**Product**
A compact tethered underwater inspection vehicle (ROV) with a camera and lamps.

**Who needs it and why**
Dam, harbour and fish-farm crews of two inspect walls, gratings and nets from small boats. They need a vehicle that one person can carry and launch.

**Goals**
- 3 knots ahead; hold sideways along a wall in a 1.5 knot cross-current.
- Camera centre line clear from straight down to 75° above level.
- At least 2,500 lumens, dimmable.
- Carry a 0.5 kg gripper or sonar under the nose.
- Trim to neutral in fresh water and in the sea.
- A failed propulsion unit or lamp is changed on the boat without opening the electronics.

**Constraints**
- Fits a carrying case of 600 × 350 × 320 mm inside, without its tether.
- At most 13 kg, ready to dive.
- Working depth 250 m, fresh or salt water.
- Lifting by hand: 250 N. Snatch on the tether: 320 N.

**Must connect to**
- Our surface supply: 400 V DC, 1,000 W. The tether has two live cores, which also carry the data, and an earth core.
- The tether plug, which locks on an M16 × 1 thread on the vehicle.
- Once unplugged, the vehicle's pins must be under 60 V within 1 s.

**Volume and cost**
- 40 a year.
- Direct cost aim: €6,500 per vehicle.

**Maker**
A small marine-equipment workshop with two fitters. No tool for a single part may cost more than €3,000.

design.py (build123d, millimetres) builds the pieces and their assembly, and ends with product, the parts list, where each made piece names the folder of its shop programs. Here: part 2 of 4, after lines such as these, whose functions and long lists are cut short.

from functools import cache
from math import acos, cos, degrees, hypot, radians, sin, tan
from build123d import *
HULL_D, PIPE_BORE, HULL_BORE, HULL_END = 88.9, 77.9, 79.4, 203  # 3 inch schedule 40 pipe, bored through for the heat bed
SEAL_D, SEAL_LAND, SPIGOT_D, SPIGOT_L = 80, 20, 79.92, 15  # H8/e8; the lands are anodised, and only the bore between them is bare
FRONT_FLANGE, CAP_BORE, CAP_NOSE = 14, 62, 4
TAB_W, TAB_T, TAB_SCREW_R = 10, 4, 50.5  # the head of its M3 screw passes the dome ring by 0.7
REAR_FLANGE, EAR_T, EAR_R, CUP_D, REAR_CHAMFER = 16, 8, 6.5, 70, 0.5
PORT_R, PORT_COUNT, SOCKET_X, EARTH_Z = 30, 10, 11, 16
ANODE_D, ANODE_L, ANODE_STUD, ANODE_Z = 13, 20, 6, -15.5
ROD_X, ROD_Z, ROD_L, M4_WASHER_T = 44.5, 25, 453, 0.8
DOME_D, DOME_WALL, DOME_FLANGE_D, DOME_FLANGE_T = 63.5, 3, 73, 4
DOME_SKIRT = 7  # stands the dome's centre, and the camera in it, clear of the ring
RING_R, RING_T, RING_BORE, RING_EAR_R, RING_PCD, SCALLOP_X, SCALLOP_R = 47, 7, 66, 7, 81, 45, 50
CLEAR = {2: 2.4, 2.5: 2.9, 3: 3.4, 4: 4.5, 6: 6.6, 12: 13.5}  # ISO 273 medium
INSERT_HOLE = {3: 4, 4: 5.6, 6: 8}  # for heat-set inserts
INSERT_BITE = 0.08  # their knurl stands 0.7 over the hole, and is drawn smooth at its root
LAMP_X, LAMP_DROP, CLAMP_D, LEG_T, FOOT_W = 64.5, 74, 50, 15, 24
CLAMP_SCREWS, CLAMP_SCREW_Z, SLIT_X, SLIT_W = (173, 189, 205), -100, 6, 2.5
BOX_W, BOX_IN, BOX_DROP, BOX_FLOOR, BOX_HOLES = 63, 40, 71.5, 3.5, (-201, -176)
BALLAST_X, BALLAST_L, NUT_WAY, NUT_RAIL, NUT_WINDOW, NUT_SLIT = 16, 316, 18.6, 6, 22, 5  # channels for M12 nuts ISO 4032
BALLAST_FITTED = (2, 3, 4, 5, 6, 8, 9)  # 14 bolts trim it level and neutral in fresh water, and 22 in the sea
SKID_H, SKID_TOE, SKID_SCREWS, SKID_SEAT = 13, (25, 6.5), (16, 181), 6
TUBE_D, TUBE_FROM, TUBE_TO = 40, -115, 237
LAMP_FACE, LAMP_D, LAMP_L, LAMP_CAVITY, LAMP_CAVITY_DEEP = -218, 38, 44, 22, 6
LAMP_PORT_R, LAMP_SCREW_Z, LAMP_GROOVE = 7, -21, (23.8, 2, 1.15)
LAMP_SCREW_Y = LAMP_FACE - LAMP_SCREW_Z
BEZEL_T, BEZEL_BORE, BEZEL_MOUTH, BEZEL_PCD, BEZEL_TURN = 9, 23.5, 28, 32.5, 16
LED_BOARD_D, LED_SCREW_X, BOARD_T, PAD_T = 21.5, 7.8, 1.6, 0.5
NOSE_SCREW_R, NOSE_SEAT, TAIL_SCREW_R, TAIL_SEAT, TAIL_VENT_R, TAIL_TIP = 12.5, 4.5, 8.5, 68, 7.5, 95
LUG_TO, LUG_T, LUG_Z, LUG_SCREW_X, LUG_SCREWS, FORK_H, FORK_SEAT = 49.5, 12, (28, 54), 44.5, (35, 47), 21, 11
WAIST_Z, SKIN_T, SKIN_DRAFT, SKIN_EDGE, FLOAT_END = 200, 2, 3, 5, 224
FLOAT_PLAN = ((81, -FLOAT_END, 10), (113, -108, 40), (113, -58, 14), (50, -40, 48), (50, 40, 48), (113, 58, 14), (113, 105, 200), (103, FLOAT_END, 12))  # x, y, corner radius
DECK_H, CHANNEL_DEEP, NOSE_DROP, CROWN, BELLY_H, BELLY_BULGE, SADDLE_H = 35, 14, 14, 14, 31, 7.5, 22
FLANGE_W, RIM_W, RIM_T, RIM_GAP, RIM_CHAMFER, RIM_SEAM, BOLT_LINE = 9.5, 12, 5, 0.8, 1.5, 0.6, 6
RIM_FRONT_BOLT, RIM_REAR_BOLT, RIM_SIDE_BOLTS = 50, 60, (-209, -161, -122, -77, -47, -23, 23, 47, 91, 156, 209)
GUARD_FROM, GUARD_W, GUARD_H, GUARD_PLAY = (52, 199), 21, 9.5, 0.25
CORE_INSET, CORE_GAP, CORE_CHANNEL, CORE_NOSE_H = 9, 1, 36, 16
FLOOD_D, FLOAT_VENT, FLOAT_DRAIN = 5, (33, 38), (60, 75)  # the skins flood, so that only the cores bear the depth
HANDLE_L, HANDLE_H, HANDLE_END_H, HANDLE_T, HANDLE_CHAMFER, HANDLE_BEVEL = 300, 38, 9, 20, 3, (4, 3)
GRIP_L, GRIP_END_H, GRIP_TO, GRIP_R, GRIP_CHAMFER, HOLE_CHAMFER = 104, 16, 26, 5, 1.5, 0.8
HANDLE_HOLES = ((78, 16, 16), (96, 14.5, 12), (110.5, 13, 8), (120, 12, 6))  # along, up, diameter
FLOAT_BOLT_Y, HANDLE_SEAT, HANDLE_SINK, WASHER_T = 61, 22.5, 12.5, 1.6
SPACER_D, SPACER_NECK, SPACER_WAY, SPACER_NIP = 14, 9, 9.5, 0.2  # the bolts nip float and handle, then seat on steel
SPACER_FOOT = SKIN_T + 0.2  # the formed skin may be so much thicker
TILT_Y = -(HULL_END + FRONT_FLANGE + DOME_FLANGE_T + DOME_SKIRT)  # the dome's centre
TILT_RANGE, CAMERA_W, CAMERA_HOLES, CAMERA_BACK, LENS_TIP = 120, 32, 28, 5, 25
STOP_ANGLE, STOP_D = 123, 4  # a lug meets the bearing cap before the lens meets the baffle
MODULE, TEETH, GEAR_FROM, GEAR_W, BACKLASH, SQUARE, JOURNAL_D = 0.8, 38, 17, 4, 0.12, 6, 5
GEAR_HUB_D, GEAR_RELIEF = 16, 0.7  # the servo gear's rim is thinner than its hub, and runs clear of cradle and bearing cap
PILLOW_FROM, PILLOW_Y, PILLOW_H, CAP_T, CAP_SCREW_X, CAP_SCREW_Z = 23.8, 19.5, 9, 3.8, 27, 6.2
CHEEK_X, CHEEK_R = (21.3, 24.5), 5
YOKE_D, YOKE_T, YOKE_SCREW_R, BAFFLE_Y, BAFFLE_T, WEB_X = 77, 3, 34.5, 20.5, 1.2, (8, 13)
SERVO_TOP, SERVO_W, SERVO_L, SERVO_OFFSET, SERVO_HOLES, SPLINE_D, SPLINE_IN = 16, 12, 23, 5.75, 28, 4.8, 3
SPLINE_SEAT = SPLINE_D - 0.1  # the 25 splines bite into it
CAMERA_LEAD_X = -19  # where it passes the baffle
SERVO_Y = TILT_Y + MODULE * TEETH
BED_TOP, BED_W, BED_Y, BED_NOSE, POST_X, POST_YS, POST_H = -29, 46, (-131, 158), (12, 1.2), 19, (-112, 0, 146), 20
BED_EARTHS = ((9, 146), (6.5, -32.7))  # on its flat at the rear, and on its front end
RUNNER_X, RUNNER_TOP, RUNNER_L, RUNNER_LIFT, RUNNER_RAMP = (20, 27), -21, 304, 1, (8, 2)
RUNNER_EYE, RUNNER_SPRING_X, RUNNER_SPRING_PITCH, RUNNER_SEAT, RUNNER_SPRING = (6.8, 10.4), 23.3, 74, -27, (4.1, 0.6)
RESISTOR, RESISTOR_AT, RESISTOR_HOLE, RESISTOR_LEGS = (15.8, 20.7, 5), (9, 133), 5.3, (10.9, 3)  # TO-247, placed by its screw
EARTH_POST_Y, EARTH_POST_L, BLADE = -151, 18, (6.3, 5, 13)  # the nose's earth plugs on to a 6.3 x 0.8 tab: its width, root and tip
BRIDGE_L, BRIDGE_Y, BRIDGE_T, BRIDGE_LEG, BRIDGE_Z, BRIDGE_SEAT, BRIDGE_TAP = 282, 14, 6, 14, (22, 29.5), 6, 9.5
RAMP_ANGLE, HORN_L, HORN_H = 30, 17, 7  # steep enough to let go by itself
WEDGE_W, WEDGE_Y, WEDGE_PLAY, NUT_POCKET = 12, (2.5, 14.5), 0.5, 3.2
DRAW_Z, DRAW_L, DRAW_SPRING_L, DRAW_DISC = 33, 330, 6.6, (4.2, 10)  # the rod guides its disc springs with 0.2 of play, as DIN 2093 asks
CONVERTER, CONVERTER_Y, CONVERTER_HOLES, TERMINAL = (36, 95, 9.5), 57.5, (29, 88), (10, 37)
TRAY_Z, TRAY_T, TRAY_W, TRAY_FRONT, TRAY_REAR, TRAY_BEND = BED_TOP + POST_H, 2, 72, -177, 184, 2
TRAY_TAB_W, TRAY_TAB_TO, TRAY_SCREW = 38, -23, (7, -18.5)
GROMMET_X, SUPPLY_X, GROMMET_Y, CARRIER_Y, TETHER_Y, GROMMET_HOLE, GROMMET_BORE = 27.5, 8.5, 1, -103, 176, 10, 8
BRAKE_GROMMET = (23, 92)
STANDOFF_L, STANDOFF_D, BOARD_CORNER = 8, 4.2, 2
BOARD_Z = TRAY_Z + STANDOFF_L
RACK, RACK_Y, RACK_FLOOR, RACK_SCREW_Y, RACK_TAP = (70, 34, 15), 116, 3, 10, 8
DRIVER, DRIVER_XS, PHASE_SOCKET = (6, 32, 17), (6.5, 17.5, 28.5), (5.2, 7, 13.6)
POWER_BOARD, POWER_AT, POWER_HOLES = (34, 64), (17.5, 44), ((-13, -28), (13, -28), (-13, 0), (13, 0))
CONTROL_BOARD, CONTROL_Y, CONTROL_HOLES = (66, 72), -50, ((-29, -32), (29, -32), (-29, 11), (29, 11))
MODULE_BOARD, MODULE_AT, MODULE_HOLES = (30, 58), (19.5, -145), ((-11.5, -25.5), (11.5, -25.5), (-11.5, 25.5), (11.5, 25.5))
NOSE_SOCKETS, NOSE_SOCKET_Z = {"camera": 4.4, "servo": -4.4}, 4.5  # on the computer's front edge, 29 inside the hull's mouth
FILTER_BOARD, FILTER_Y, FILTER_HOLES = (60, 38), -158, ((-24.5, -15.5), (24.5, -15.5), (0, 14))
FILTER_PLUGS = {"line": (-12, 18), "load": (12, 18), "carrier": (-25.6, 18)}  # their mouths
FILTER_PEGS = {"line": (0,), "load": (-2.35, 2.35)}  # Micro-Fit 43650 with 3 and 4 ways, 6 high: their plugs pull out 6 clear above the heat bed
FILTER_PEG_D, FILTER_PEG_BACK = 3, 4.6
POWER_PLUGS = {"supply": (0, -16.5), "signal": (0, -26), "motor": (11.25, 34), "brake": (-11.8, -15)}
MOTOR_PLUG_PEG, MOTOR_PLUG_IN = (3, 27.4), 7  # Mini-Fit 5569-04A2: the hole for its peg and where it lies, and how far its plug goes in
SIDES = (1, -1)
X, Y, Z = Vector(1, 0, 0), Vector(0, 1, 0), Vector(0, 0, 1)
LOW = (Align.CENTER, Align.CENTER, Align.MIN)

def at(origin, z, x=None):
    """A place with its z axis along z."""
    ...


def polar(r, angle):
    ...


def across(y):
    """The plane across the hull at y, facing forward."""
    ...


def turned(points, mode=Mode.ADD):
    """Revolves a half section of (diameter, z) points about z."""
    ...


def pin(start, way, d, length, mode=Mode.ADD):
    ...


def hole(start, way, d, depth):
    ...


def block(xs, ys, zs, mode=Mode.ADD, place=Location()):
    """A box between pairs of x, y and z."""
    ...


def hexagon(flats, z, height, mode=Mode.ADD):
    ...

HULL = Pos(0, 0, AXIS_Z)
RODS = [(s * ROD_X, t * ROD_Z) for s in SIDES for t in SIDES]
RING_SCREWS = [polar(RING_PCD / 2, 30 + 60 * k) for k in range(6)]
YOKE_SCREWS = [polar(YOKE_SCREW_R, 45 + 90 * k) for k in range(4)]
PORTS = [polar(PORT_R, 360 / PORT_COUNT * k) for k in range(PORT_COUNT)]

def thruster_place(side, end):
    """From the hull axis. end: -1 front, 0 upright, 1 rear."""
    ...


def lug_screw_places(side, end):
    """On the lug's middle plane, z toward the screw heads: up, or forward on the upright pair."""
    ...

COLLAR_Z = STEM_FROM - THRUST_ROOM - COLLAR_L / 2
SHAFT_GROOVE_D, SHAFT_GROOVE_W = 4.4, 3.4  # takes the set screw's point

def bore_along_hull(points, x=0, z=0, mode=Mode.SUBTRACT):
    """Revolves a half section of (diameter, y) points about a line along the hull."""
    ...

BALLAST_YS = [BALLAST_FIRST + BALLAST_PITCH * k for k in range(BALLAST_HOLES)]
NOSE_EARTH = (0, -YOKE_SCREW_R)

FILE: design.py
def make_dome():
    r, inner, centre = DOME_D / 2, DOME_D / 2 - DOME_WALL, DOME_FLANGE_T + DOME_SKIRT
    with BuildPart() as dome:
        with BuildSketch(Plane.XZ):
            with BuildLine():
                CenterArc((0, centre), r, 0, 90)
                CenterArc((0, centre), inner, 0, 90)
                Line((0, centre + inner), (0, centre + r))
                Polyline((inner, centre), (inner, 0), (DOME_FLANGE_D / 2, 0), (DOME_FLANGE_D / 2, DOME_FLANGE_T), (r, DOME_FLANGE_T), (r, centre))
            make_face()
        revolve(axis=Axis.Z)
    return dome.part


PENETRATOR_L, PENETRATOR_THREAD, SOCKET_L, SOCKET_THREAD, SENSOR_TAIL = 17, 10, 24, 14, 22
SMALL_SOCKET_L, PLUG_FROM, PLUG_TO, BLANK_FROM = 13, 6, 22, 15
PLUG_BODY_D, PLUG_TAIL_D, PLUG_SHOULDER, SLEEVE_LIP = 7.2, 6, 16.5, 1.5
INLET_L, INLET_LOCK, INLET_BORE, INLET_FLOOR = 32, 10, 11.5, 15
NOSES = {"thruster": (10, 3), "lamp": (8, 4), "auxiliary": (12, 5), "tether": (16, 3)}  # the lock thread and the poles of each kind, so that no plug fits another's socket


def bulkhead_head(thread, length, flats, height=5):
    """Thread and hexagon of a bulkhead fitting, with an O-ring's groove under the head."""
    pin((0, 0, 0), -Z, thread, length)
    hexagon(flats, 0, height)
    turned([(thread, 0), (thread + 4.2, 0), (thread + 4.2, 1.15), (thread, 1.15)], Mode.SUBTRACT)


def make_penetrator():
    with BuildPart() as fitting:
        bulkhead_head(8, PENETRATOR_THREAD, 14)
        pin((0, 0, 5), Z, 8.5, PENETRATOR_L - 10)
        hexagon(9, PENETRATOR_L - 5, 5)  # the nut that squeezes its seal round the cable
        Hole(2.1)
    return fitting.part


def make_depth_sensor():
    with BuildPart() as sensor:
        bulkhead_head(8, PENETRATOR_THREAD, 14)
        pin((0, 0, 5), Z, 11, 4)
        pin((0, 0, 0), -Z, 6, SENSOR_TAIL)
        hole((0, 0, 9), -Z, 3.5, 2.5)
    return sensor.part


def make_vent_plug():
    with BuildPart() as plug:
        bulkhead_head(8, PENETRATOR_THREAD, 14)
        pin((0, 0, 5), Z, 12, 8)
    return plug.part


def make_tether_socket():
    """The vehicle is the load, so it has the pins, sunk in a shroud that no finger enters; the live tether ends in recessed contacts.
    The sleeve of the tether's plug, 20 across, locks on an M16 x 1 thread that stands above the plugs round it."""
    (nose, poles), relief = NOSES["tether"], INLET_L - INLET_LOCK
    with BuildPart() as socket:
        bulkhead_head(12, SOCKET_THREAD, 18, 11)  # its hexagon stands above its neighbours', for the spanner
        turned([(0, 5), (nose, 5), (nose, relief - 2), (nose - 1.5, relief - 2), (nose - 1.5, relief), (nose, relief), (nose, INLET_L - 0.6), (nose - 1.2, INLET_L), (0, INLET_L)])
        hole((0, 0, INLET_FLOOR), Z, INLET_BORE, INLET_L)
        for k, length in enumerate((9.5, 7.5, 7.5)):  # the earth pin mates first
            pin((*polar(3.2, 90 + 360 / poles * k), INLET_FLOOR), Z, 2, length)
        block((-1, 1), (-INLET_BORE / 2 - 0.5, 1.2 - INLET_BORE / 2), (INLET_FLOOR, INLET_L - 1))  # key
    return socket.part


def contacts(kind, top, mode):
    """The poles and the key of a low-voltage socket, as holes, or of its plug, as pins."""
    (nose, poles), play = NOSES[kind], 0.1 * (mode == Mode.SUBTRACT)
    for k in range(poles):
        pin((*polar(0.23 * nose, 90 + 360 / poles * k), top), -Z, 1.4 + play, 5 + 10 * play, mode)
    pin((*polar(0.3 * nose, 90 + 180 / poles), top), -Z, 0.8 + play, 5 + 10 * play, mode)


def make_auxiliary_socket():
    with BuildPart() as socket:
        bulkhead_head(12, SOCKET_THREAD, 18, 11)
        pin((0, 0, 5), Z, NOSES["auxiliary"][0], SOCKET_L - 5)
        contacts("auxiliary", SOCKET_L, Mode.SUBTRACT)
    return socket.part


def make_blanking_plug():
    with BuildPart() as plug:
        turned([(NOSES["auxiliary"][0], BLANK_FROM), (15.5, BLANK_FROM), (15.5, SOCKET_L + 5), (13.5, SOCKET_L + 6), (0, SOCKET_L + 6), (0, SOCKET_L), (NOSES["auxiliary"][0], SOCKET_L)])
        contacts("auxiliary", SOCKET_L, Mode.ADD)
    return plug.part


def small_socket(kind):
    with BuildPart() as socket:
        bulkhead_head(8, PENETRATOR_THREAD, 14)
        pin((0, 0, 5), Z, NOSES[kind][0], SMALL_SOCKET_L - 5)
        contacts(kind, SMALL_SOCKET_L, Mode.SUBTRACT)
    return socket.part


def make_thruster_plug():
    """Potted on the stator's lead, and slim enough to be threaded through bearing tube and duct."""
    with BuildPart() as plug:
        turned([(0, SMALL_SOCKET_L), (PLUG_BODY_D, SMALL_SOCKET_L), (PLUG_BODY_D, PLUG_SHOULDER), (PLUG_TAIL_D, PLUG_SHOULDER), (PLUG_TAIL_D, PLUG_TO - 1), (PLUG_TAIL_D - 1, PLUG_TO), (0, PLUG_TO)])
        contacts("thruster", SMALL_SOCKET_L, Mode.ADD)
    return plug.part


def make_plug_sleeve():
    """Goes over the plug afterwards. The snap ring that then keeps it behind the plug's shoulder is drawn as its lip"""
    nose, lip, top = NOSES["thruster"][0], PLUG_TAIL_D + 0.2, PLUG_SHOULDER + SLEEVE_LIP
    with BuildPart() as sleeve:
        turned([(nose, PLUG_FROM), (nose + 3, PLUG_FROM), (nose + 3, top - 1), (nose + 1, top), (lip, top), (lip, PLUG_SHOULDER), (nose, PLUG_SHOULDER)])
    return sleeve.part


def make_lamp_plug():
    """Its locking sleeve is drawn as one with it"""
    nose = NOSES["lamp"][0]
    with BuildPart() as plug:
        turned([(nose, PLUG_FROM), (nose + 3, PLUG_FROM), (nose + 3, SMALL_SOCKET_L + 3), (nose, SMALL_SOCKET_L + 4), (6.5, PLUG_TO), (0, PLUG_TO), (0, SMALL_SOCKET_L), (nose, SMALL_SOCKET_L)])
        contacts("lamp", SMALL_SOCKET_L, Mode.ADD)
    return plug.part


def make_anode():
    with BuildPart() as anode:
        pin((0, 0, 0), Z, ANODE_D, ANODE_L - 6)
        hexagon(10, ANODE_L - 6, 6)
        pin((0, 0, 0), -Z, 4, ANODE_STUD)
    return anode.part


EARTH_LUG_T, EARTH_BARREL = 0.8, (-7, 6)  # the earth lug's tongue, and its barrel's place and height


def make_earth_lug():
    with BuildPart() as lug:
        Cylinder(3.25, EARTH_LUG_T, align=LOW)
        block((-1.6, 1.6), (EARTH_BARREL[0], 0), (0, EARTH_LUG_T))
        pin((0, EARTH_BARREL[0], 0), Z, 3.4, EARTH_BARREL[1])
        Hole(1.6)
    return lug.part


EARTH_PLUG = (9, 4.4, 21)  # its sleeve's width, height and length


def make_earth_tab():
    width, root, tip = BLADE
    with BuildPart() as tab:
        Cylinder(4, EARTH_LUG_T, align=LOW)
        block((-width / 2, width / 2), (-tip, 0), (0, EARTH_LUG_T))
        chamfer(tab.edges().filter_by(Axis.Z).group_by(Axis.Y)[0], 1)
        Hole(1.6)
    return tab.part


def make_earth_plug():
    (width, root, tip), (w, h, l) = BLADE, EARTH_PLUG
    with BuildPart() as plug:
        block((-w / 2, w / 2), (-root - l, -root), ((EARTH_LUG_T - h) / 2, (EARTH_LUG_T + h) / 2))
        fillet(plug.edges().filter_by(Axis.Y), 1.2)
        block((-width / 2, width / 2), (-tip, -root), (0, EARTH_LUG_T), Mode.SUBTRACT)
    return plug.part


# ======================================================================== camera tilt
CAMERA_SCREWS = [(s * CAMERA_HOLES / 2, t * CAMERA_HOLES / 2) for s in SIDES for t in SIDES]
YOKE_Y = SPIGOT_L - HULL_END - TILT_Y  # from the tilt axis back to the cap's spigot
SERVO_SCREWS = [-SERVO_OFFSET + s * SERVO_HOLES / 2 for s in SIDES]
GEAR_SQUARE, GEAR_SCREW_R, GEAR_SEAT = SQUARE + 0.3, 9, 2.1  # the square drives, and two sunk screws take out its play
SERVO_TAB = WEB_X[0] - SERVO_TOP - 2
STOP_R = (CHEEK_R + STOP_D / 2) / sin(radians(STOP_ANGLE))


def make_camera_yoke():
    servo_y, back = SERVO_Y - TILT_Y, YOKE_Y + YOKE_T
    with BuildPart() as yoke:
        for s in SIDES:
            block((s * PILLOW_FROM, s * CAP_BORE), (PILLOW_Y, back), (-PILLOW_H, PILLOW_H))
        block(WEB_X, (BAFFLE_Y, back), (-CAP_BORE, CAP_BORE))
        pin((0, 0, 0), Y, CAP_BORE - 0.4, back, Mode.INTERSECT)  # pilot in the cap's bore
        with BuildSketch(across(back)):
            Circle(YOKE_D / 2)
            Circle(CAP_BORE / 2 - 1.5, mode=Mode.SUBTRACT)
            with Locations(*YOKE_SCREWS):
                Circle(CLEAR[3] / 2, mode=Mode.SUBTRACT)
            with Locations((NOSE_EARTH[0] + EARTH_BARREL[0] / 2, NOSE_EARTH[1])):  # room for the cap's earth lug
                Rectangle(15, 15, mode=Mode.SUBTRACT)
        extrude(amount=YOKE_T)
        with BuildSketch(across(BAFFLE_Y + BAFFLE_T)):  # keeps the boards' light out of the dome
            Circle(CAP_BORE / 2 - 1)
            with Locations((GEAR_FROM + GEAR_W / 2, 0)):
                Rectangle(GEAR_W + 1.2, MODULE * TEETH + 2, mode=Mode.SUBTRACT)
            with Locations((CAMERA_LEAD_X, 0)):
                SlotOverall(14, 6, rotation=90, mode=Mode.SUBTRACT)
        extrude(amount=BAFFLE_T)
        block(WEB_X, (servo_y - SERVO_W / 2 - 0.2, back), (-SERVO_OFFSET - SERVO_L / 2 - 0.2, SERVO_L / 2 - SERVO_OFFSET + 0.2), Mode.SUBTRACT)
        for z in SERVO_SCREWS:
            hole((WEB_X[0], servo_y, z), X, 1.8, WEB_X[1] - WEB_X[0])
        for s in SIDES:
            for t in SIDES:
                hole((s * CAP_SCREW_X, PILLOW_Y, t * CAP_SCREW_Z), Y, 1.8, 8)
    return yoke.part


def make_bearing_cap():
    """A foot on the yoke's pillow, and a cheek that carries a journal out at the dome's centre."""
    with BuildPart() as cap:
        block((CHEEK_X[0], CAP_BORE), (PILLOW_Y - CAP_T, PILLOW_Y), (-PILLOW_H, PILLOW_H))
        pin((0, 0, 0), Y, CAP_BORE - 0.4, PILLOW_Y, Mode.INTERSECT)
        block(CHEEK_X, (0, PILLOW_Y), (-CHEEK_R, CHEEK_R))
        pin((CHEEK_X[0], 0, 0), X, 2 * CHEEK_R, CHEEK_X[1] - CHEEK_X[0])
        hole((0, 0, 0), X, JOURNAL_D, CAP_BORE)
        chamfer([e for e in cap.edges().filter_by(GeomType.CIRCLE) if abs(e.radius - JOURNAL_D / 2) < 0.01], 0.3)
        for t in SIDES:
            hole((CAP_SCREW_X, PILLOW_Y, t * CAP_SCREW_Z), -Y, CLEAR[2], CAP_T)
    return cap.part


def make_camera_cradle():
    shoulder = GEAR_FROM + GEAR_W
    with BuildPart() as cradle:
        with BuildSketch(across(SQUARE / 2)):
            RectangleRounded(2 * GEAR_FROM, CAMERA_W + 2, 3)
            RectangleRounded(20, 13, 3, mode=Mode.SUBTRACT)
        extrude(amount=SQUARE)
        block((GEAR_FROM, shoulder), (-SQUARE / 2, SQUARE / 2), (-SQUARE / 2, SQUARE / 2))
        pin((-GEAR_FROM, 0, 0), -X, 8, GEAR_W)  # the camera's lead lies against this hub at full tilt
        block((-shoulder, -GEAR_FROM), (-STOP_R, 0), (-STOP_D / 2, STOP_D / 2))
        pin((-GEAR_FROM, -STOP_R, 0), -X, STOP_D, CHEEK_X[1] - GEAR_FROM - 0.5)
        for s in SIDES:
            pin((s * shoulder, 0, 0), s * X, JOURNAL_D - 0.25, CHEEK_X[1] - shoulder)
            hole((GEAR_FROM, 0, s * GEAR_SCREW_R), -X, 1.8, 10)
        for x, z in CAMERA_SCREWS:
            pin((x, 0, z), -Y, 5.5, CAMERA_BACK)
            hole((x, -CAMERA_BACK, z), Y, 1.8, CAMERA_BACK + SQUARE)
    return cradle.part


def make_camera():
    """A 32 mm board camera with an M12 lens."""
    front = -CAMERA_BACK - BOARD_T
    with BuildPart() as camera:
        with BuildSketch(across(-CAMERA_BACK)):
            RectangleRounded(CAMERA_W, CAMERA_W, 1.5)
            with Locations(*CAMERA_SCREWS):
                Circle(1.15, mode=Mode.SUBTRACT)
        extrude(amount=BOARD_T)
        block((-8, 8), (front, front - 6), (-8, 8))
        pin((0, front, 0), -Y, 12, 14)
        pin((0, -LENS_TIP, 0), Y, 14, 5)
        hole((0, -LENS_TIP, 0), Y, 10, 0.8)
        block((-9, -1), (-CAMERA_BACK, 0), (-2, 2))  # USB socket
    return camera.part


def spur_teeth():
    """Involute teeth of 20 degrees, a tooth on +x."""
    pitch = MODULE * TEETH / 2
    base, root, tip = pitch * cos(radians(20)), pitch - 1.25 * MODULE, pitch + MODULE
    involute = lambda r: degrees(tan(acos(min(base / r, 1))) - acos(min(base / r, 1)))
    half = lambda r: 90 / TEETH - degrees(BACKLASH / 2 / pitch) + involute(pitch) - involute(r)
    radii = [root + (tip - root) * k / 4 for k in range(5)]
    with BuildSketch() as teeth:
        with BuildLine():
            for middle in [360 * k / TEETH for k in range(TEETH)]:
                for s in SIDES:
                    Spline(*[polar(r, middle + s * half(r)) for r in radii])
                ThreePointArc(*[polar(tip, middle + s * half(tip)) for s in (-1, 0, 1)])
                ThreePointArc(*[polar(root, middle + a) for a in (half(root), 180 / TEETH, 360 / TEETH - half(root))])
        make_face()
    extrude(teeth.sketch, GEAR_W, dir=Z)


def make_camera_gear():
    with BuildPart() as gear:
        spur_teeth()
        Box(GEAR_SQUARE, GEAR_SQUARE, GEAR_W, align=LOW, mode=Mode.SUBTRACT)
        for s in SIDES:
            hole((0, s * GEAR_SCREW_R, 0), Z, CLEAR[2], GEAR_W)
            hole((0, s * GEAR_SCREW_R, GEAR_SEAT), Z, 4.6, GEAR_W)
    return gear.part


def make_servo_gear():
    with BuildPart() as gear:
        spur_teeth()
        with BuildSketch(Plane.XY, Plane.XY.offset(GEAR_W - GEAR_RELIEF)):
            Circle(MODULE * TEETH)
            Circle(GEAR_HUB_D / 2, mode=Mode.SUBTRACT)
        extrude(amount=GEAR_RELIEF, mode=Mode.SUBTRACT)
        hole((0, 0, 0), Z, SPLINE_SEAT, SPLINE_IN)
        hole((0, 0, 0), Z, 2.2, GEAR_W)
    return gear.part


def make_servo_case():
    with BuildPart() as case:
        block((SERVO_OFFSET - SERVO_L / 2, SERVO_OFFSET + SERVO_L / 2), (-SERVO_W / 2, SERVO_W / 2), (-28, -4))
        block((SERVO_OFFSET - 16.2, SERVO_OFFSET + 16.2), (-SERVO_W / 2, SERVO_W / 2), (SERVO_TAB, SERVO_TAB + 2))
        pin((0, 0, 0), -Z, 11.4, 4)
        hole((0, 0, 0), -Z, SPLINE_D + 0.1, 5)
        for z in SERVO_SCREWS:
            hole((-z, 0, SERVO_TAB), Z, 2.3, 2)
    return case.part


def make_servo_output():
    top = GEAR_FROM - SERVO_TOP + SPLINE_IN
    with BuildPart() as output:
        pin((0, 0, top), -Z, SPLINE_D, top + 4.9)
        hole((0, 0, top), -Z, 2, 6)
    return output.part


# ======================================================================== electronics
POSTS = [(s * POST_X, y) for y in POST_YS for s in SIDES]
CONVERTER_SCREWS = [(s * CONVERTER_HOLES[0] / 2, e * CONVERTER_Y + t * CONVERTER_HOLES[1] / 2) for e in (-1, 1) for s in SIDES for t in SIDES]
RACK_SCREWS = [(0, RACK_Y + e * RACK_SCREW_Y) for e in SIDES]
POWER_PLACES = [Pos(s * POWER_AT[0], POWER_AT[1], BOARD_Z) for s in SIDES]
CONTROL_PLACE = Pos(0, CONTROL_Y, BOARD_Z)
MODEM_PLACE, COMPUTER_PLACE = (Pos(s * MODULE_AT[0], MODULE_AT[1], BOARD_Z) for s in SIDES)
STANDOFFS = [(place.position.X + x, place.position.Y + y) for place, holes in [*[(p, POWER_HOLES) for p in POWER_PLACES], (CONTROL_PLACE, CONTROL_HOLES), (MODEM_PLACE, MODULE_HOLES), (COMPUTER_PLACE, MODULE_HOLES)] for x, y in holes]
FILTER_PLACE = Pos(0, FILTER_Y, TRAY_Z + TRAY_T - STANDOFF_L) * Rot(0, 180, 0)  # it hangs under the tray
FILTER_STANDOFFS = [(x, FILTER_Y + y) for x, y in FILTER_HOLES]

BRIDGE_FEET = [(0, BRIDGE_Y + e * (BRIDGE_L - BRIDGE_LEG) / 2) for e in SIDES]
GROMMETS = [*[(s * x, GROMMET_Y) for x in (GROMMET_X, SUPPLY_X) for s in SIDES], (GROMMET_X, CARRIER_Y), (SOCKET_X, TETHER_Y), *[(s * BRAKE_GROMMET[0], BRAKE_GROMMET[1]) for s in SIDES]]
RESISTOR_SCREWS = [(s * RESISTOR_AT[0], RESISTOR_AT[1]) for s in SIDES]
RUNNER_Y, RUNNER_SPRING_YS = (POST_YS[0] + POST_YS[2]) / 2, [RUNNER_SPRING_PITCH * (k - 1.5) for k in range(4)]
BED_R, BED_TAPS = HULL_BORE / 2, {"flat": 12, "end": 6.5}


def make_heat_bed():
    """Wedged dry on the hull's bare bore with 500 N, it leads the heat of converters and brake resistors into the water and earths the tube."""
    (y0, y1), (nose, drop), (on_flat, (x_end, z_end)) = BED_Y, BED_NOSE, BED_EARTHS
    with BuildPart() as bed:
        bore_along_hull([(0, y0), (2 * (BED_R - drop), y0), (2 * BED_R, y0 + nose), (2 * BED_R, y1), (0, y1)], mode=Mode.ADD)
        block((-BED_W / 2, BED_W / 2), BED_Y, (-HULL_BORE, BED_TOP), Mode.INTERSECT)
        for x, y in [*POSTS, *CONVERTER_SCREWS, *RESISTOR_SCREWS, on_flat]:
            hole((x, y, BED_TOP), -Z, 3, BED_TAPS["flat"])
        for x, y in BRIDGE_FEET:
            hole((x, y, BED_TOP), -Z, CLEAR[3], BRIDGE_SEAT)
            hole((x, y, BED_TOP - BRIDGE_SEAT), -Z, 6, BED_R)
        hole((x_end, y0, z_end), Y, 3, BED_TAPS["end"])
    return bed.part


def make_runner():
    """One lies along each edge of the heat bed, guided on its end posts. With the wedges slack, their springs (90 N in all, under a tail of 15 N) push them down on to the bed's flat,
    so that the tail slides on nylon and the bed passes 0.9 above the seal land. The wedges press them back flush. Turned end for end, it fits the other side."""
    (inner, outer), (ramp_l, ramp_h), end, under = RUNNER_X, RUNNER_RAMP, RUNNER_L / 2, BED_TOP + RUNNER_LIFT
    eyes = [(POST_X, e * (POST_YS[2] - RUNNER_Y), under) for e in SIDES]
    with BuildPart() as runner:
        block(RUNNER_X, (-end, end), (under, RUNNER_TOP))
        block((BED_W / 2 + 0.25, outer), (-end, end), (-BED_R, under))
        bore_along_hull([(0, -end), (2 * (BED_R - ramp_h), -end), (HULL_BORE, ramp_l - end), (HULL_BORE, end - ramp_l), (2 * (BED_R - ramp_h), end), (0, end)], mode=Mode.INTERSECT)
        with Locations(*eyes):
            Cylinder(RUNNER_EYE[1] / 2, RUNNER_TOP - under, align=LOW)
        with Locations(*eyes, *[(POST_X, e * (POST_YS[1] - RUNNER_Y), under) for e in SIDES]):
            Cylinder(RUNNER_EYE[0] / 2, RUNNER_TOP - under, align=LOW, mode=Mode.SUBTRACT)
        for y in RUNNER_SPRING_YS:
            hole((RUNNER_SPRING_X, y, RUNNER_SEAT), Z, RUNNER_SPRING[0] + 0.4, RUNNER_TOP - RUNNER_SEAT)
    return runner.part


def make_brake_resistor():
    (w, l, h), (pitch, leg) = RESISTOR, RESISTOR_LEGS
    with BuildPart() as resistor:
        block((-w / 2, w / 2), (RESISTOR_HOLE - l, RESISTOR_HOLE), (0, h))
        Hole(1.8)
        for s in SIDES:  # sleeved legs
            pin((s * pitch / 2, RESISTOR_HOLE - l, h / 2), -Y, 2.4, leg)
    return resistor.part


def ramp(beyond):
    """The height of a horn's top, so far beyond the bridge's leg."""
    return BRIDGE_Z[1] - beyond * tan(radians(RAMP_ANGLE))


def bridge_outline():
    end = BRIDGE_L / 2
    half = [(end, ramp(0)), (end + HORN_L, ramp(HORN_L)), (end + HORN_L, ramp(HORN_L) - HORN_H), (end, ramp(0) - HORN_H), (end, BED_TOP), (end - BRIDGE_LEG, BED_TOP), (end - BRIDGE_LEG, BRIDGE_Z[0])]
    with BuildSketch() as outline:
        Polygon(*half[::-1], *[(-y, z) for y, z in half], align=None)
        fillet([v for v in outline.vertices() if v.Y > 0 and abs(v.X) < end - 1], 6)
        fillet([v for v in outline.vertices() if v.Y > 0 and abs(v.X) > end - 1], 0.8)
    return outline.sketch


def make_clamp_bridge():
    """Stands on the heat bed, astride the boards. A rod draws a wedge up each of its horns and against the top of the bore."""
    with BuildPart() as bridge:
        extrude(Plane.YZ * bridge_outline(), BRIDGE_T / 2, both=True)
        for x, y in BRIDGE_FEET:
            hole((x, y - BRIDGE_Y, BED_TOP), Z, 3, BRIDGE_TAP)
    return bridge.part


def make_clamp_wedge():
    (y0, y1), under = WEDGE_Y, HORN_H + WEDGE_PLAY
    with BuildPart() as wedge:
        with BuildSketch(Plane.YZ):
            Polygon((y0, ramp(y0) - under - 3), (y1, ramp(y1) - under - 3), (y1, BED_R), (y0, BED_R), align=None)
        extrude(amount=WEDGE_W / 2, both=True)
        bore_along_hull([(0, y0), (HULL_BORE - 2, y0), (HULL_BORE, y0 + 1.5), (HULL_BORE, y1 - 1.5), (HULL_BORE - 2, y1), (0, y1)], mode=Mode.INTERSECT)
        with BuildSketch(Plane.YZ):
            Polygon((0, ramp(0) - under), (HORN_L, ramp(HORN_L) - under), (HORN_L, ramp(HORN_L)), (0, ramp(0)), align=None)
        extrude(amount=(BRIDGE_T + WEDGE_PLAY) / 2, both=True, mode=Mode.SUBTRACT)
        hole((0, y0, DRAW_Z), Y, CLEAR[4], y1 - y0)
        with BuildSketch(across(y1)):  # keeps the rear nut from turning
            with Locations((0, DRAW_Z)):
                RegularPolygon(7.3 / 2, 6, major_radius=False)
        extrude(amount=NUT_POCKET, mode=Mode.SUBTRACT)
    return wedge.part


def make_converter():
    w, l, h = CONVERTER
    with BuildPart() as converter:
        Box(w, l, h, align=LOW)
        for e in SIDES:
            block((-TERMINAL[0] - 4, TERMINAL[0] + 4), (e * (TERMINAL[1] - 8), e * TERMINAL[1]), (h, h + 5))
        with GridLocations(*CONVERTER_HOLES, 2, 2):
            Hole(CLEAR[3] / 2)
    return converter.part


def make_post():
    with BuildPart() as post:
        hexagon(5.5, 0, POST_H)
        pin((0, 0, 0), -Z, 3, 4)
        hole((0, 0, POST_H), -Z, 3, 8)
    return post.part


TRAY_BEND_Y = HULL_END - TRAY_T - TRAY_BEND


def tray_outline(tab_to):
    """The flat of the tray, with its tab drawn out to tab_to."""
    half = [(TRAY_W / 2, TRAY_FRONT), (TRAY_W / 2, TRAY_REAR), (TRAY_TAB_W / 2, TRAY_REAR), (TRAY_TAB_W / 2, tab_to)]
    with BuildSketch() as outline:
        Polygon(*half, *[(-x, y) for x, y in half[::-1]], align=None)
        fillet(outline.vertices().filter_by_position(Axis.Y, TRAY_FRONT - 1, TRAY_REAR + 1), 3)
        with Locations(*BRIDGE_FEET):
            RectangleRounded(BRIDGE_T + 1, BRIDGE_LEG + 1, 0.5, mode=Mode.SUBTRACT)
        with Locations(*GROMMETS):
            Circle(GROMMET_HOLE / 2, mode=Mode.SUBTRACT)
        with Locations(*STANDOFFS, *FILTER_STANDOFFS, (0, EARTH_POST_Y)):
            Circle(STANDOFF_D / 2, mode=Mode.SUBTRACT)
        with Locations(*POSTS, *RACK_SCREWS):
            Circle(CLEAR[3] / 2, mode=Mode.SUBTRACT)
    return outline.sketch


def make_tray():
    with BuildPart() as tray:
        extrude(Pos(0, 0, TRAY_Z) * tray_outline(TRAY_BEND_Y), TRAY_T)
        with BuildSketch(Plane.YZ):
            with Locations((TRAY_BEND_Y, TRAY_Z - TRAY_BEND)):
                Circle(TRAY_BEND + TRAY_T)
                Circle(TRAY_BEND, mode=Mode.SUBTRACT)
                Rectangle(10, 10, align=Align.MIN, mode=Mode.INTERSECT)
        extrude(amount=TRAY_TAB_W / 2, both=True)
        block((-TRAY_TAB_W / 2, TRAY_TAB_W / 2), (HULL_END - TRAY_T, HULL_END), (TRAY_TAB_TO, TRAY_Z - TRAY_BEND))
        for s in SIDES:
            hole((s * TRAY_SCREW[0], HULL_END, TRAY_SCREW[1]), -Y, CLEAR[3], TRAY_T)
    return tray.part


def make_grommet():
    lip = GROMMET_HOLE + 3
    with BuildPart() as grommet:
        turned([(GROMMET_BORE, -1.2), (lip, -1.2), (lip, 0), (GROMMET_HOLE, 0), (GROMMET_HOLE, TRAY_T), (lip, TRAY_T), (lip, TRAY_T + 1.2), (GROMMET_BORE, TRAY_T + 1.2)])
    return grommet.part


RACK_SLOT = DRIVER[0] + 0.4


def make_driver_rack():
    """A comb that holds the six motor controllers on edge and cools them."""
    with BuildPart() as rack:
        Box(*RACK, align=LOW)
        with Locations(*[(s * x, 0, RACK_FLOOR) for s in SIDES for x in DRIVER_XS]):
            Box(RACK_SLOT, RACK[1], RACK[2], align=LOW, mode=Mode.SUBTRACT)
        for e in SIDES:
            hole((0, e * RACK_SCREW_Y, 0), Z, 3, RACK_TAP)
    return rack.part


def make_motor_controller():
    w, l, h = PHASE_SOCKET
    with BuildPart() as controller:
        Box(*DRIVER, align=LOW)
        fillet(controller.edges().filter_by(Axis.Y), 1)
        with BuildSketch(across(DRIVER[1] / 2 + l)):  # MR30 socket for the three phases, keyed by its round end
            with Locations((0, DRIVER[2] / 2)):
                SlotOverall(h, w, rotation=90)
                Rectangle(w, h / 2, align=(Align.CENTER, Align.MAX))
                with GridLocations(0, 3.5, 1, 3):
                    Circle(0.9, mode=Mode.SUBTRACT)
        extrude(amount=l)
    return controller.part


def bare_board(size, holes):
    with BuildSketch() as outline:
        RectangleRounded(*size, BOARD_CORNER)
        with Locations(*holes):
            Circle(1.35, mode=Mode.SUBTRACT)
    extrude(outline.sketch, BOARD_T)


def make_power_board():
    with BuildPart() as board:
        bare_board(POWER_BOARD, POWER_HOLES)
        with Locations((0, MOTOR_PLUG_PEG[1])), GridLocations(POWER_PLUGS["motor"][0], 0, 3, 1):
            Hole(MOTOR_PLUG_PEG[0] / 2)
    return board.part


def make_control_board():
    with BuildPart() as board:
        bare_board(CONTROL_BOARD, CONTROL_HOLES)
    return board.part


def make_filter_board():
    with BuildPart() as board:
        bare_board(FILTER_BOARD, FILTER_HOLES)
        with Locations(*[(FILTER_PLUGS[name][0] + x, FILTER_PLUGS[name][1] - FILTER_PEG_BACK) for name, xs in FILTER_PEGS.items() for x in xs]):
            Hole(FILTER_PEG_D / 2)
    return board.part


def make_computer():
    front = -MODULE_BOARD[1] / 2
    with BuildPart() as computer:
        bare_board(MODULE_BOARD, MODULE_HOLES)
        block((-9, 9), (-10, 10), (BOARD_T, 8))  # processor under its heat sink
        block((-7, 7), (21, -front), (BOARD_T, 7))
        block((9.5, 15), (-18, -11), (BOARD_T, 7))
        for x, width in zip(NOSE_SOCKETS.values(), (6, 7)):  # keyed sockets for camera and servo
            block((x - 4.2, x + 4.2), (front, front + 8), (BOARD_T, 7.4))
            block((x - width / 2, x + width / 2), (front, front + 1.5), (NOSE_SOCKET_Z - 1.6, NOSE_SOCKET_Z + 1.6), Mode.SUBTRACT)
            block((x - 1, x + 1), (front, front + 1.5), (NOSE_SOCKET_Z, 7.4), Mode.SUBTRACT)
    return computer.part


def make_modem():
    with BuildPart() as modem:
        bare_board(MODULE_BOARD, MODULE_HOLES)
        block((-7, 7), (-8, 4), (BOARD_T, 3.5))
        block((-6, 6), (7, 17), (BOARD_T, 10))  # coupling transformer
        block((-6, 6), (19, 26), (BOARD_T, 9))
        block((-15, -9.5), (-18, -11), (BOARD_T, 7))
    return modem.part


# ======================================================================== float
@cache
def float_plan(grow=0):
    """The float's outline at its waist, grown by so much."""
    with BuildSketch() as plan:
        corners = [*FLOAT_PLAN, *[(-x, y, r) for x, y, r in FLOAT_PLAN[::-1]]]
        Polygon(*[(x, y) for x, y, r in corners], align=None)
        for x, y, r in corners:
            fillet(plan.vertices().sort_by_distance((x, y, 0))[0], r)
        if grow:
            offset(amount=grow)
    return plan.sketch


def rim_bolts():
    line = float_plan(BOLT_LINE).wire()
    side = [line.closest_points(Edge.make_line((0, y), (200, y)))[0] for y in RIM_SIDE_BOLTS]
    end = FLOAT_END + BOLT_LINE
    return [(0, -end), (0, end), *[(s * x, y) for x, y in [(RIM_FRONT_BOLT, -end), *[(p.X, p.Y) for p in side], (RIM_REAR_BOLT, end)] for s in SIDES]]


RIM_BOLTS = rim_bolts()
GUARD_BOLTS = [(x, y) for x, y in RIM_BOLTS if abs(x) > GUARD_FROM[0] and y > GUARD_FROM[1]]


def nose_fall(y, start):
    """0 behind start, rising to 1 at the nose."""
    return max(0, (start - y) / (start + FLOAT_END)) ** 2


def deck_heights(y):
    """Floor of the handle's channel, top of the humps beside it, and their fall to the side."""
    aft = (y + FLOAT_END) / (2 * FLOAT_END)
    floor = DECK_H - NOSE_DROP * nose_fall(y, -HANDLE_L / 2 - 4)
    return floor, floor + CHANNEL_DEEP * aft * (2 - aft), CROWN - (CROWN - 1) * nose_fall(y, -130)


def deck_row(y):
    floor, hump, fall = deck_heights(y)
    return [(0, floor), (6, floor), (11, floor), (16, floor), (22, floor), (28, hump), (38, hump + 0.03 * fall), (56, hump - 0.1 * fall), (86, hump - 0.5 * fall), (128, hump - 1.3 * fall)]


def belly_row(y):
    low = BELLY_H + BELLY_BULGE * cos(radians(90 * min(abs(y) / 125, 1))) ** 2
    return [(0, SADDLE_H), (3, SADDLE_H), (7, SADDLE_H), (11, SADDLE_H), (18, SADDLE_H + 2.2), (26, SADDLE_H + 5.6), (33, BELLY_H + 0.3), (42, low), (62, low), (80, low), (100, BELLY_H), (128, BELLY_H)]


def core_row(y):
    floor, hump, fall = deck_heights(y)
    return [(0, hump), (18, hump), (38, hump + 0.03 * fall), (56, hump - 0.1 * fall), (86, hump - 0.5 * fall), (128, hump - 1.3 * fall)]


def crown(row, under):
    """The solid below the surface that the rows' control points shape, lowered square to it by under."""
    sections = []
    for y in range(-240, 241, 16):
        here, ahead, behind = ([Vector(x, v, z) for x, z in [*[(-x, z) for x, z in row(v)[:0:-1]], *row(v)]] for v in (y, y - 1, y + 1))
        points = []
        for k, p in enumerate(here):
            runs = [(b - a).normalized() for a, b in zip(here[max(k - 1, 0):k + 2], here[max(k - 1, 0) + 1:k + 2])]
            run = (runs[0] + runs[-1]).normalized()
            points.append(p + Vector(run.Z, 0, -run.X) * under * hypot(1, (behind[k].Z - ahead[k].Z) / 2) / run.dot(runs[0]) ** 0.5)
        top = Edge.make_bspline(points, [0, 0, 0, *range(len(points) - 2), *[len(points) - 3] * 3], 3)
        corners = [points[-1], Vector(points[-1].X, y, -5), Vector(points[0].X, y, -5), points[0]]
        sections.append(Wire([top, *[Edge.make_line(a, b) for a, b in zip(corners, corners[1:])]]))
    return Solid.make_loft(sections)


@cache
def float_body(row, under):
    """One half of the float, on the waist plane: its outside, or with under = SKIN_T its inside."""
    height, top = 60, crown(row, under)
    with BuildPart() as body:
        loft([float_plan(-under).face(), Pos(0, 0, height) * float_plan(-under - height * tan(radians(SKIN_DRAFT))).face()], ruled=True)
        add(top, mode=Mode.INTERSECT)
        fillet([e for e in body.edges() if e.bounding_box().min.Z > 5], SKIN_EDGE - under)
    return body.part


VENTS = [((s * FLOAT_VENT[0], FLOAT_END, FLOAT_VENT[1]), (0, -1, 0), 8) for s in SIDES]  # start, way, depth
DRAINS = [((s * FLOAT_DRAIN[0], e * FLOAT_DRAIN[1], BELLY_H - SKIN_T), (0, 0, 1), 10) for s in SIDES for e in SIDES]


def float_skin(row, flood_holes):
    outside, inside = float_body(row, 0), float_body(row, SKIN_T)
    with BuildPart() as skin:
        extrude(float_plan(FLANGE_W), SKIN_T, dir=Z)
        add(outside)
        add(inside, mode=Mode.SUBTRACT)
        lip = [Pos(0, 0, z) * float_plan(-inset).face() for inset, z in ((0.2 * SKIN_T, 0), (1.1 * SKIN_T, SKIN_T))]
        loft(lip, ruled=True, mode=Mode.SUBTRACT)  # the sheet rounds off over the mould's lip
        with Locations(*RIM_BOLTS):
            Cylinder(CLEAR[3] / 2, SKIN_T, align=LOW, mode=Mode.SUBTRACT)
        for e in SIDES:
            hole((0, e * FLOAT_BOLT_Y, 0), Z, SPACER_WAY, 50)
        for start, way, depth in flood_holes:
            hole(start, way, FLOOD_D, depth)
    return skin.part


def make_upper_skin():
    return float_skin(deck_row, VENTS)


def make_lower_skin():
    return float_skin(belly_row, DRAINS)


def core_nose_pocket():
    with BuildSketch() as pocket:
        with Locations((0, -HANDLE_L / 2)):
            RectangleRounded(2 * CORE_CHANNEL, 120, 11, align=(Align.CENTER, Align.MAX))
    return pocket.sketch


def make_upper_core():
    top = crown(core_row, SKIN_T + CORE_GAP)
    with BuildPart() as core:
        extrude(float_plan(-CORE_INSET), 60, dir=Z)
        add(top, mode=Mode.INTERSECT)
        block((-CORE_CHANNEL, CORE_CHANNEL), (-FLOAT_END, FLOAT_END), (DECK_H - SKIN_T, 60), Mode.SUBTRACT)
        extrude(Pos(0, 0, CORE_NOSE_H) * core_nose_pocket(), 40, mode=Mode.SUBTRACT)
        for e in SIDES:
            hole((0, e * FLOAT_BOLT_Y, 0), Z, SPACER_D + 0.2, 60)
    return core.part


LOWER_CORE_H = BELLY_H - SKIN_T - CORE_GAP


def make_lower_core():
    with BuildPart() as core:
        extrude(float_plan(-CORE_INSET), LOWER_CORE_H, dir=Z)
        block((-CORE_CHANNEL, CORE_CHANNEL), (-FLOAT_END, FLOAT_END), (SADDLE_H - SKIN_T, 60), Mode.SUBTRACT)
        for e in SIDES:
            hole((0, e * FLOAT_BOLT_Y, 0), Z, SPACER_D + 0.2, 60)
    return core.part


def make_rim():
    with BuildPart() as rim:
        extrude(float_plan(RIM_W), RIM_T, dir=Z)
        chamfer(rim.faces().sort_by(Axis.Z)[-1].edges(), RIM_CHAMFER)
        chamfer(rim.faces().sort_by(Axis.Z)[0].edges(), RIM_SEAM)  # the two rings meet in a vee
        extrude(float_plan(RIM_GAP), RIM_T, dir=Z, mode=Mode.SUBTRACT)
        extrude(float_plan(FLANGE_W + 0.5), SKIN_T, dir=Z, mode=Mode.SUBTRACT)  # rebate for the skin's flange
        with Locations(*RIM_BOLTS):
            Cylinder(CLEAR[3] / 2, RIM_T, align=LOW, mode=Mode.SUBTRACT)
    return rim.part


def make_corner_guard():
    """Slips over the rim at a rear corner; turned over, it fits the other."""
    with BuildPart() as guard:
        extrude(float_plan(GUARD_W), GUARD_H, both=True)
        block((GUARD_FROM[0], 200), (GUARD_FROM[1], 300), (-GUARD_H, GUARD_H), Mode.INTERSECT)
        fillet(guard.edges().filter_by(Axis.Z, reverse=True), 2)
        extrude(float_plan(RIM_GAP + 0.5), GUARD_H, both=True, mode=Mode.SUBTRACT)
        extrude(float_plan(RIM_W + 0.3), RIM_T + GUARD_PLAY, both=True, mode=Mode.SUBTRACT)
        with Locations(*GUARD_BOLTS):
            Hole(CLEAR[3] / 2)
    return guard.part


def grip_outline():
    """The opening for the hand, which runs down to the deck."""
    with BuildSketch(Plane.YZ) as grip:
        with BuildLine():
            arch = ThreePointArc((-GRIP_L / 2, GRIP_END_H), (0, GRIP_TO), (GRIP_L / 2, GRIP_END_H))
            Polyline(arch @ 0, (-GRIP_L / 2, -2 * GRIP_R), (GRIP_L / 2, -2 * GRIP_R), arch @ 1)
        make_face()
        fillet(grip.vertices(), GRIP_R)
    return grip.sketch


def handle_outline():
    with BuildSketch(Plane.YZ) as outline:
        with BuildLine():
            end, top, low = HANDLE_L / 2, HANDLE_END_H + 1.5, HANDLE_END_H + 1.5 - HANDLE_BEVEL[1]
            arch = ThreePointArc((HANDLE_BEVEL[0] - end, top), (0, HANDLE_H), (end - HANDLE_BEVEL[0], top))
            Polyline(arch @ 0, (-end, low), (-end, 0), (end, 0), (end, low), arch @ 1)
        make_face()
    return outline.sketch


def make_handle():
    with BuildPart() as handle:
        extrude(handle_outline(), HANDLE_T / 2, both=True)
        chamfer(handle.edges().sort_by(Axis.Z)[-2:], HANDLE_CHAMFER)
        extrude(grip_outline(), HANDLE_T / 2, both=True, mode=Mode.SUBTRACT)
        chamfer([e for side in handle.faces().filter_by(Axis.X) for e in side.edges() if abs(e.center().Y) < GRIP_L / 2 + 0.1 and e.center().Z < GRIP_TO + 0.1], GRIP_CHAMFER)
        for e in SIDES:
            for y, z, d in HANDLE_HOLES:
                hole((-HANDLE_T / 2, e * y, z), X, d, HANDLE_T)
        chamfer([e for side in handle.faces().filter_by(Axis.X) for rim in side.inner_wires() for e in rim.edges()], HOLE_CHAMFER)
        for e in SIDES:
            hole((0, e * FLOAT_BOLT_Y, 0), Z, SPACER_WAY, HANDLE_H)
            hole((0, e * FLOAT_BOLT_Y, HANDLE_SEAT), Z, HANDLE_SINK, HANDLE_H)
    return handle.part


# From the frame's insert: a neck through the lower skin, shoulders for both skins, and a neck through upper skin and handle up to the washer
SPACER_L, SPACER_SHOULDER = SADDLE_H + DECK_H + HANDLE_SEAT - SPACER_NIP, SADDLE_H + DECK_H - SKIN_T
SPACER = [(SPACER_NECK - 0.6, 0), (SPACER_NECK, 0.3), (SPACER_NECK, SPACER_FOOT), (SPACER_D, SPACER_FOOT),
          (SPACER_D, SPACER_SHOULDER), (SPACER_NECK, SPACER_SHOULDER), (SPACER_NECK, SPACER_L - 0.3), (SPACER_NECK - 0.6, SPACER_L)]


def make_float_spacer():
    with BuildPart() as spacer:
        turned([*SPACER, (CLEAR[6], SPACER_L), (CLEAR[6], 0)])
    return spacer.part


# ======================================================================== standard parts
SOCKET_HEADS = {2: (3.8, 1.5), 3: (5.5, 2.5), 4: (7, 3), 6: (10, 5)}  # head, key
PAN_HEADS = {2: (4, 1.6), 2.2: (4.2, 1.8), 2.5: (5, 2.1), 3: (5.6, 2.4), 4: (8, 3.1)}  # across, high


def socket_screw(d, length):
    head, key = SOCKET_HEADS[d]
    with BuildPart() as screw:
        turned([(0, -length), (0.8 * d, -length), (d, 0.12 * d - length), (d, 0), (head, 0), (head, 0.9 * d), (head - 0.2 * d, d), (0, d)])
        hexagon(key, 0.45 * d, d, Mode.SUBTRACT)
    return screw.part


def pan_screw(d, length, point=0.12):
    head, high = PAN_HEADS[d]
    with BuildPart() as screw:
        with BuildSketch(Plane.XZ):
            with BuildLine():
                Polyline((0.3 * head, high), (0, high), (0, -length), (max(0.5 - point, 0.1) * d, -length), (d / 2, point * d - length), (d / 2, 0), (head / 2, 0), (head / 2, 0.45 * high))
                TangentArc((head / 2, 0.45 * high), (0.3 * head, high), tangent=(0, 1))
            make_face()
        revolve(axis=Axis.Z)
        for angle in (0, 90):
            block((-0.26 * head, 0.26 * head), (-0.1 * d, 0.1 * d), (0.45 * high, high), Mode.SUBTRACT, Rot(0, 0, angle))
    return screw.part


def set_screw(d, length):
    with BuildPart() as screw:
        turned([(0, -length), (0.77 * d, -length), (d, 0.12 * d - length), (d, 0), (0, 0)])
        hexagon(d / 2, -1.2, 1.2, Mode.SUBTRACT)
    return screw.part


def plain_ring(bore, outside, z0, z1):
    with BuildPart() as ring:
        turned([(bore, z0), (outside, z0), (outside, z1), (bore, z1)])
    return ring.part


def insert(d, length):
    with BuildPart() as bush:
        turned([(d, 0), (INSERT_HOLE[d] + INSERT_BITE, 0), (INSERT_HOLE[d] + INSERT_BITE, 1 - length), (INSERT_HOLE[d] - 0.2, -length), (d, -length)])
    return bush.part


def o_ring(bore, cord):
    with BuildPart() as ring:
        Torus((bore + cord) / 2, cord / 2)
    return ring.part


def studding(length):
    with BuildPart() as rod:
        pin((0, 0, 0), -Z, 4, length)
        chamfer(rod.edges().filter_by(GeomType.CIRCLE), 0.45)
    return rod.part


def make_cap_nut():
    with BuildPart() as nut:
        hexagon(7, 0, 3.2)
        pin((0, 0, 0), Z, 6.6, 4.7)
        with Locations((0, 0, 4.7)):
            Sphere(3.3)
        hole((0, 0, 0), Z, 4, 4.8)
    return nut.part


LOCK_NUTS = {3: (5.5, 2.4, 4), 4: (7, 3.2, 5)}  # flats, height of the hexagon, height


def lock_nut(d):
    flats, high, top = LOCK_NUTS[d]
    with BuildPart() as nut:
        hexagon(flats, 0, high)
        turned([(0, high), (0.94 * flats, high), (0.94 * flats, top - 0.6), (0.8 * flats, top), (0, top)])
        Hole(d / 2)
    return nut.part


def make_ballast_bolt():
    with BuildPart() as bolt:
        hexagon(18, 0, 7.5)
        turned([(0, -16), (10.4, -16), (12, -15.2), (12, 0), (0, 0)])
    return bolt.part


def make_ballast_nut():
    with BuildPart() as nut:
        hexagon(18, 0, 10.8)
        Hole(6)
    return nut.part


# ======================================================================== places of the copies
def moved(places, *within):
    """Each of the inner places in each of the outer ones."""
    return [outer * inner for outer in places for inner in within]


UNITS = [(s, e) for e in (-1, 0, 1) for s in SIDES]
UNIT_NAMES = [f"{end} {side}" for end in ("front", "upright", "rear") for side in ("port", "starboard")]
THRUSTERS = [HULL * thruster_place(*unit) for unit in UNITS]
RIGHT_HANDED = (0, 2, 4)  # the port side; thrusters with parallel axes are of opposite hands, so that their torques cancel in surge, sway and heave
LEFT_HANDED = (1, 3, 5)
ROTORS = [place * Rot(0, 0, turn) for place, turn in zip(THRUSTERS, (40, 100, 10, 70, 145, 25))]
LUG_PLACES = [HULL * screw for unit in UNITS for screw in lug_screw_places(*unit)]
FRONT_CAP = HULL * at((0, -HULL_END, 0), -Y, X)
REAR_CAP = HULL * at((0, HULL_END, 0), Y, -X)
DOME = FRONT_CAP * Pos(0, 0, FRONT_FLANGE)
ROD_FRONT, ROD_REAR = -HULL_END - FRONT_FLANGE - RING_T, HULL_END + REAR_FLANGE
ROD_ENDS = [HULL * at((x, y, z), way, X) for y, way in ((ROD_FRONT, -Y), (ROD_REAR, Y)) for x, z in RODS]
REAR_PORTS = [REAR_CAP * Pos(x, y, REAR_FLANGE) for x, y in PORTS]  # from starboard over the top to port, and back below
THRUSTER_PORTS, DEPTH_PORT, LAMP_PORTS, VENT_PORT = REAR_PORTS[:6], REAR_PORTS[6], REAR_PORTS[7:9], REAR_PORTS[9]
TETHER_PORT, AUX_PORT = (REAR_CAP * Pos(s * SOCKET_X, 0, REAR_FLANGE) for s in (-1, 1))
EARTH_TAB = HULL * Pos(0, EARTH_POST_Y, TRAY_Z + EARTH_POST_L)
# On the rear cap, on both ends of the heat bed, on the front cap, and on the tab
EARTHS = [HULL * at((0, HULL_END, EARTH_Z), -Y, X), HULL * at((*BED_EARTHS[0], BED_TOP), Z, -X), HULL * at((BED_EARTHS[1][0], BED_Y[0], BED_EARTHS[1][1]), -Y, Z),
          HULL * at((NOSE_EARTH[0], SPIGOT_L - HULL_END, NOSE_EARTH[1]), Y, Z), EARTH_TAB * Pos(0, 0, EARTH_LUG_T) * Rot(0, 0, 90)]
TILT = HULL * Pos(0, TILT_Y, 0)
SERVO = HULL * at((SERVO_TOP, SERVO_Y, 0), X, -Z)
CAMERA_GEAR = TILT * at((GEAR_FROM, 0, 0), X, Y)
SERVO_GEAR = HULL * at((GEAR_FROM, SERVO_Y, 0), X, -Y) * Rot(0, 0, 180 / TEETH)
LAMPS = [HULL * at((s * LAMP_X, LAMP_FACE, -LAMP_DROP), -Y, X) * Rot(0, 0, s * BEZEL_TURN) for s in SIDES]
LAMP_GLANDS = moved(LAMPS, at((0, LAMP_PORT_R, -LAMP_L), -Z, X))
TUBE_FRONTS, TUBE_REARS = ([HULL * at((s * LAMP_X, y, -LAMP_DROP), way, X) for s in SIDES] for y, way in ((TUBE_FROM, -Y), (TUBE_TO, Y)))
SKIDS = [Pos(s * LAMP_X, 0, 0) * Rot(0, 0, turn) for turn in (180, 0) for s in SIDES]
CLAMPS = [HULL * at((s * LAMP_X, y, CLAMP_SCREW_Z), s * X, Y) for s in SIDES for y in CLAMP_SCREWS]
FLOAT_HALVES = [Pos(0, 0, WAIST_Z), Pos(0, 0, WAIST_Z) * Rot(0, 180, 0)]
PLAIN_BOLTS = [bolt for bolt in RIM_BOLTS if bolt not in GUARD_BOLTS]
FLOAT_BOLTS = [Pos(0, e * FLOAT_BOLT_Y, 0) for e in SIDES]
CONVERTERS = [HULL * Pos(0, e * CONVERTER_Y, BED_TOP) for e in (-1, 1)]
DRIVERS = [HULL * Pos(s * x, RACK_Y, TRAY_Z + TRAY_T + RACK_FLOOR) for x in DRIVER_XS for s in SIDES]
BRIDGE = HULL * Pos(0, BRIDGE_Y, 0)
RUNNERS = [HULL * Pos(0, RUNNER_Y, 0) * Rot(0, 0, turn) for turn in (0, 180)]
RESISTORS = [HULL * Pos(x, y, BED_TOP) for x, y in RESISTOR_SCREWS]
WEDGES = [BRIDGE * Rot(0, 0, turn) * Pos(0, BRIDGE_L / 2, 0) for turn in (180, 0)]
DRAW_FRONT, DRAW_REAR = (wedge * at((0, WEDGE_Y[1], DRAW_Z), Y, X) for wedge in WEDGES)
BALLAST = [HULL * Pos(s * BALLAST_X, BALLAST_YS[k], -BOX_DROP) * Rot(0, 0, 90) for k in BALLAST_FITTED for s in SIDES]
FLIP = Rot(180, 0, 0)
STANDOFF_PLACES = [*[HULL * Pos(x, y, TRAY_Z) for x, y in STANDOFFS], *[HULL * Pos(x, y, TRAY_Z + TRAY_T) * FLIP for x, y in FILTER_STANDOFFS]]

# Screws, nuts and inserts: z points the way that each comes from
FIXINGS = {
    "Nose screw": moved(THRUSTERS, *[Pos(0, s * NOSE_SCREW_R, NOSE_SEAT) * FLIP for s in SIDES]),
    "Tail screw": moved(ROTORS, *[Pos(0, s * TAIL_SCREW_R, TAIL_SEAT) for s in SIDES]),
    "Collar screw": moved(ROTORS, at((0, SHAFT_GROOVE_D / 2 + 3, COLLAR_Z), Y, X)),
    "Lug screw": moved(LUG_PLACES, Pos(0, 0, FORK_SEAT)),
    "Ring washer": moved([DOME], *[Pos(x, y, RING_T) for x, y in RING_SCREWS]),
    "Ring screw": moved([DOME], *[Pos(x, y, RING_T + M4_WASHER_T) for x, y in RING_SCREWS]),
    "Tab screw": [DOME * Pos(0, -TAB_SCREW_R, -CAP_NOSE)],
    "Tab insert": [DOME * Pos(0, -TAB_SCREW_R, -CAP_NOSE - TAB_T)],
    "Rod washer": ROD_ENDS,
    "Cap nut": moved(ROD_ENDS, Pos(0, 0, M4_WASHER_T)),
    "Yoke screw": moved([FRONT_CAP], *[Pos(x, y, -SPIGOT_L - YOKE_T) * FLIP for x, y in YOKE_SCREWS]),
    "Camera screw": moved([TILT], *[at((x, -CAMERA_BACK - BOARD_T, z), -Y, X) for x, z in CAMERA_SCREWS]),
    "Pillow screw": moved([TILT], *[at((s * CAP_SCREW_X, PILLOW_Y - CAP_T, t * CAP_SCREW_Z), -Y, X) for s in SIDES for t in SIDES]),
    "Servo screw": moved([SERVO], *[Pos(-z, 0, SERVO_TAB) * FLIP for z in SERVO_SCREWS]),
    "Cradle screw": moved([CAMERA_GEAR], *[Pos(0, s * GEAR_SCREW_R, GEAR_SEAT) for s in SIDES]),
    "Gear screw": [SERVO_GEAR * Pos(0, 0, GEAR_W)],
    "Bezel screw": moved(LAMPS, *[Rot(0, 0, 60 * k) * Pos(0, BEZEL_PCD / 2, BEZEL_T) for k in range(6)]),
    "LED screw": moved(LAMPS, *[Pos(s * LED_SCREW_X, 0, BOARD_T + PAD_T - LAMP_CAVITY_DEEP) for s in SIDES]),
    "Lamp screw": [Pos(s * LAMP_X, LAMP_SCREW_Y, SKID_H + SKID_SEAT) * FLIP for s in SIDES],
    "Clamp screw": moved(CLAMPS, Pos(0, 0, FOOT_W / 2 - 1)),
    "Clamp insert": moved(CLAMPS, Pos(0, 0, -FOOT_W / 2) * FLIP),
    "Skid screw": moved(SKIDS, *[Pos(0, y, SKID_SEAT) * FLIP for y in SKID_SCREWS]),
    "Skid insert": moved(SKIDS, *[Pos(0, y, SKID_H) * FLIP for y in SKID_SCREWS]),
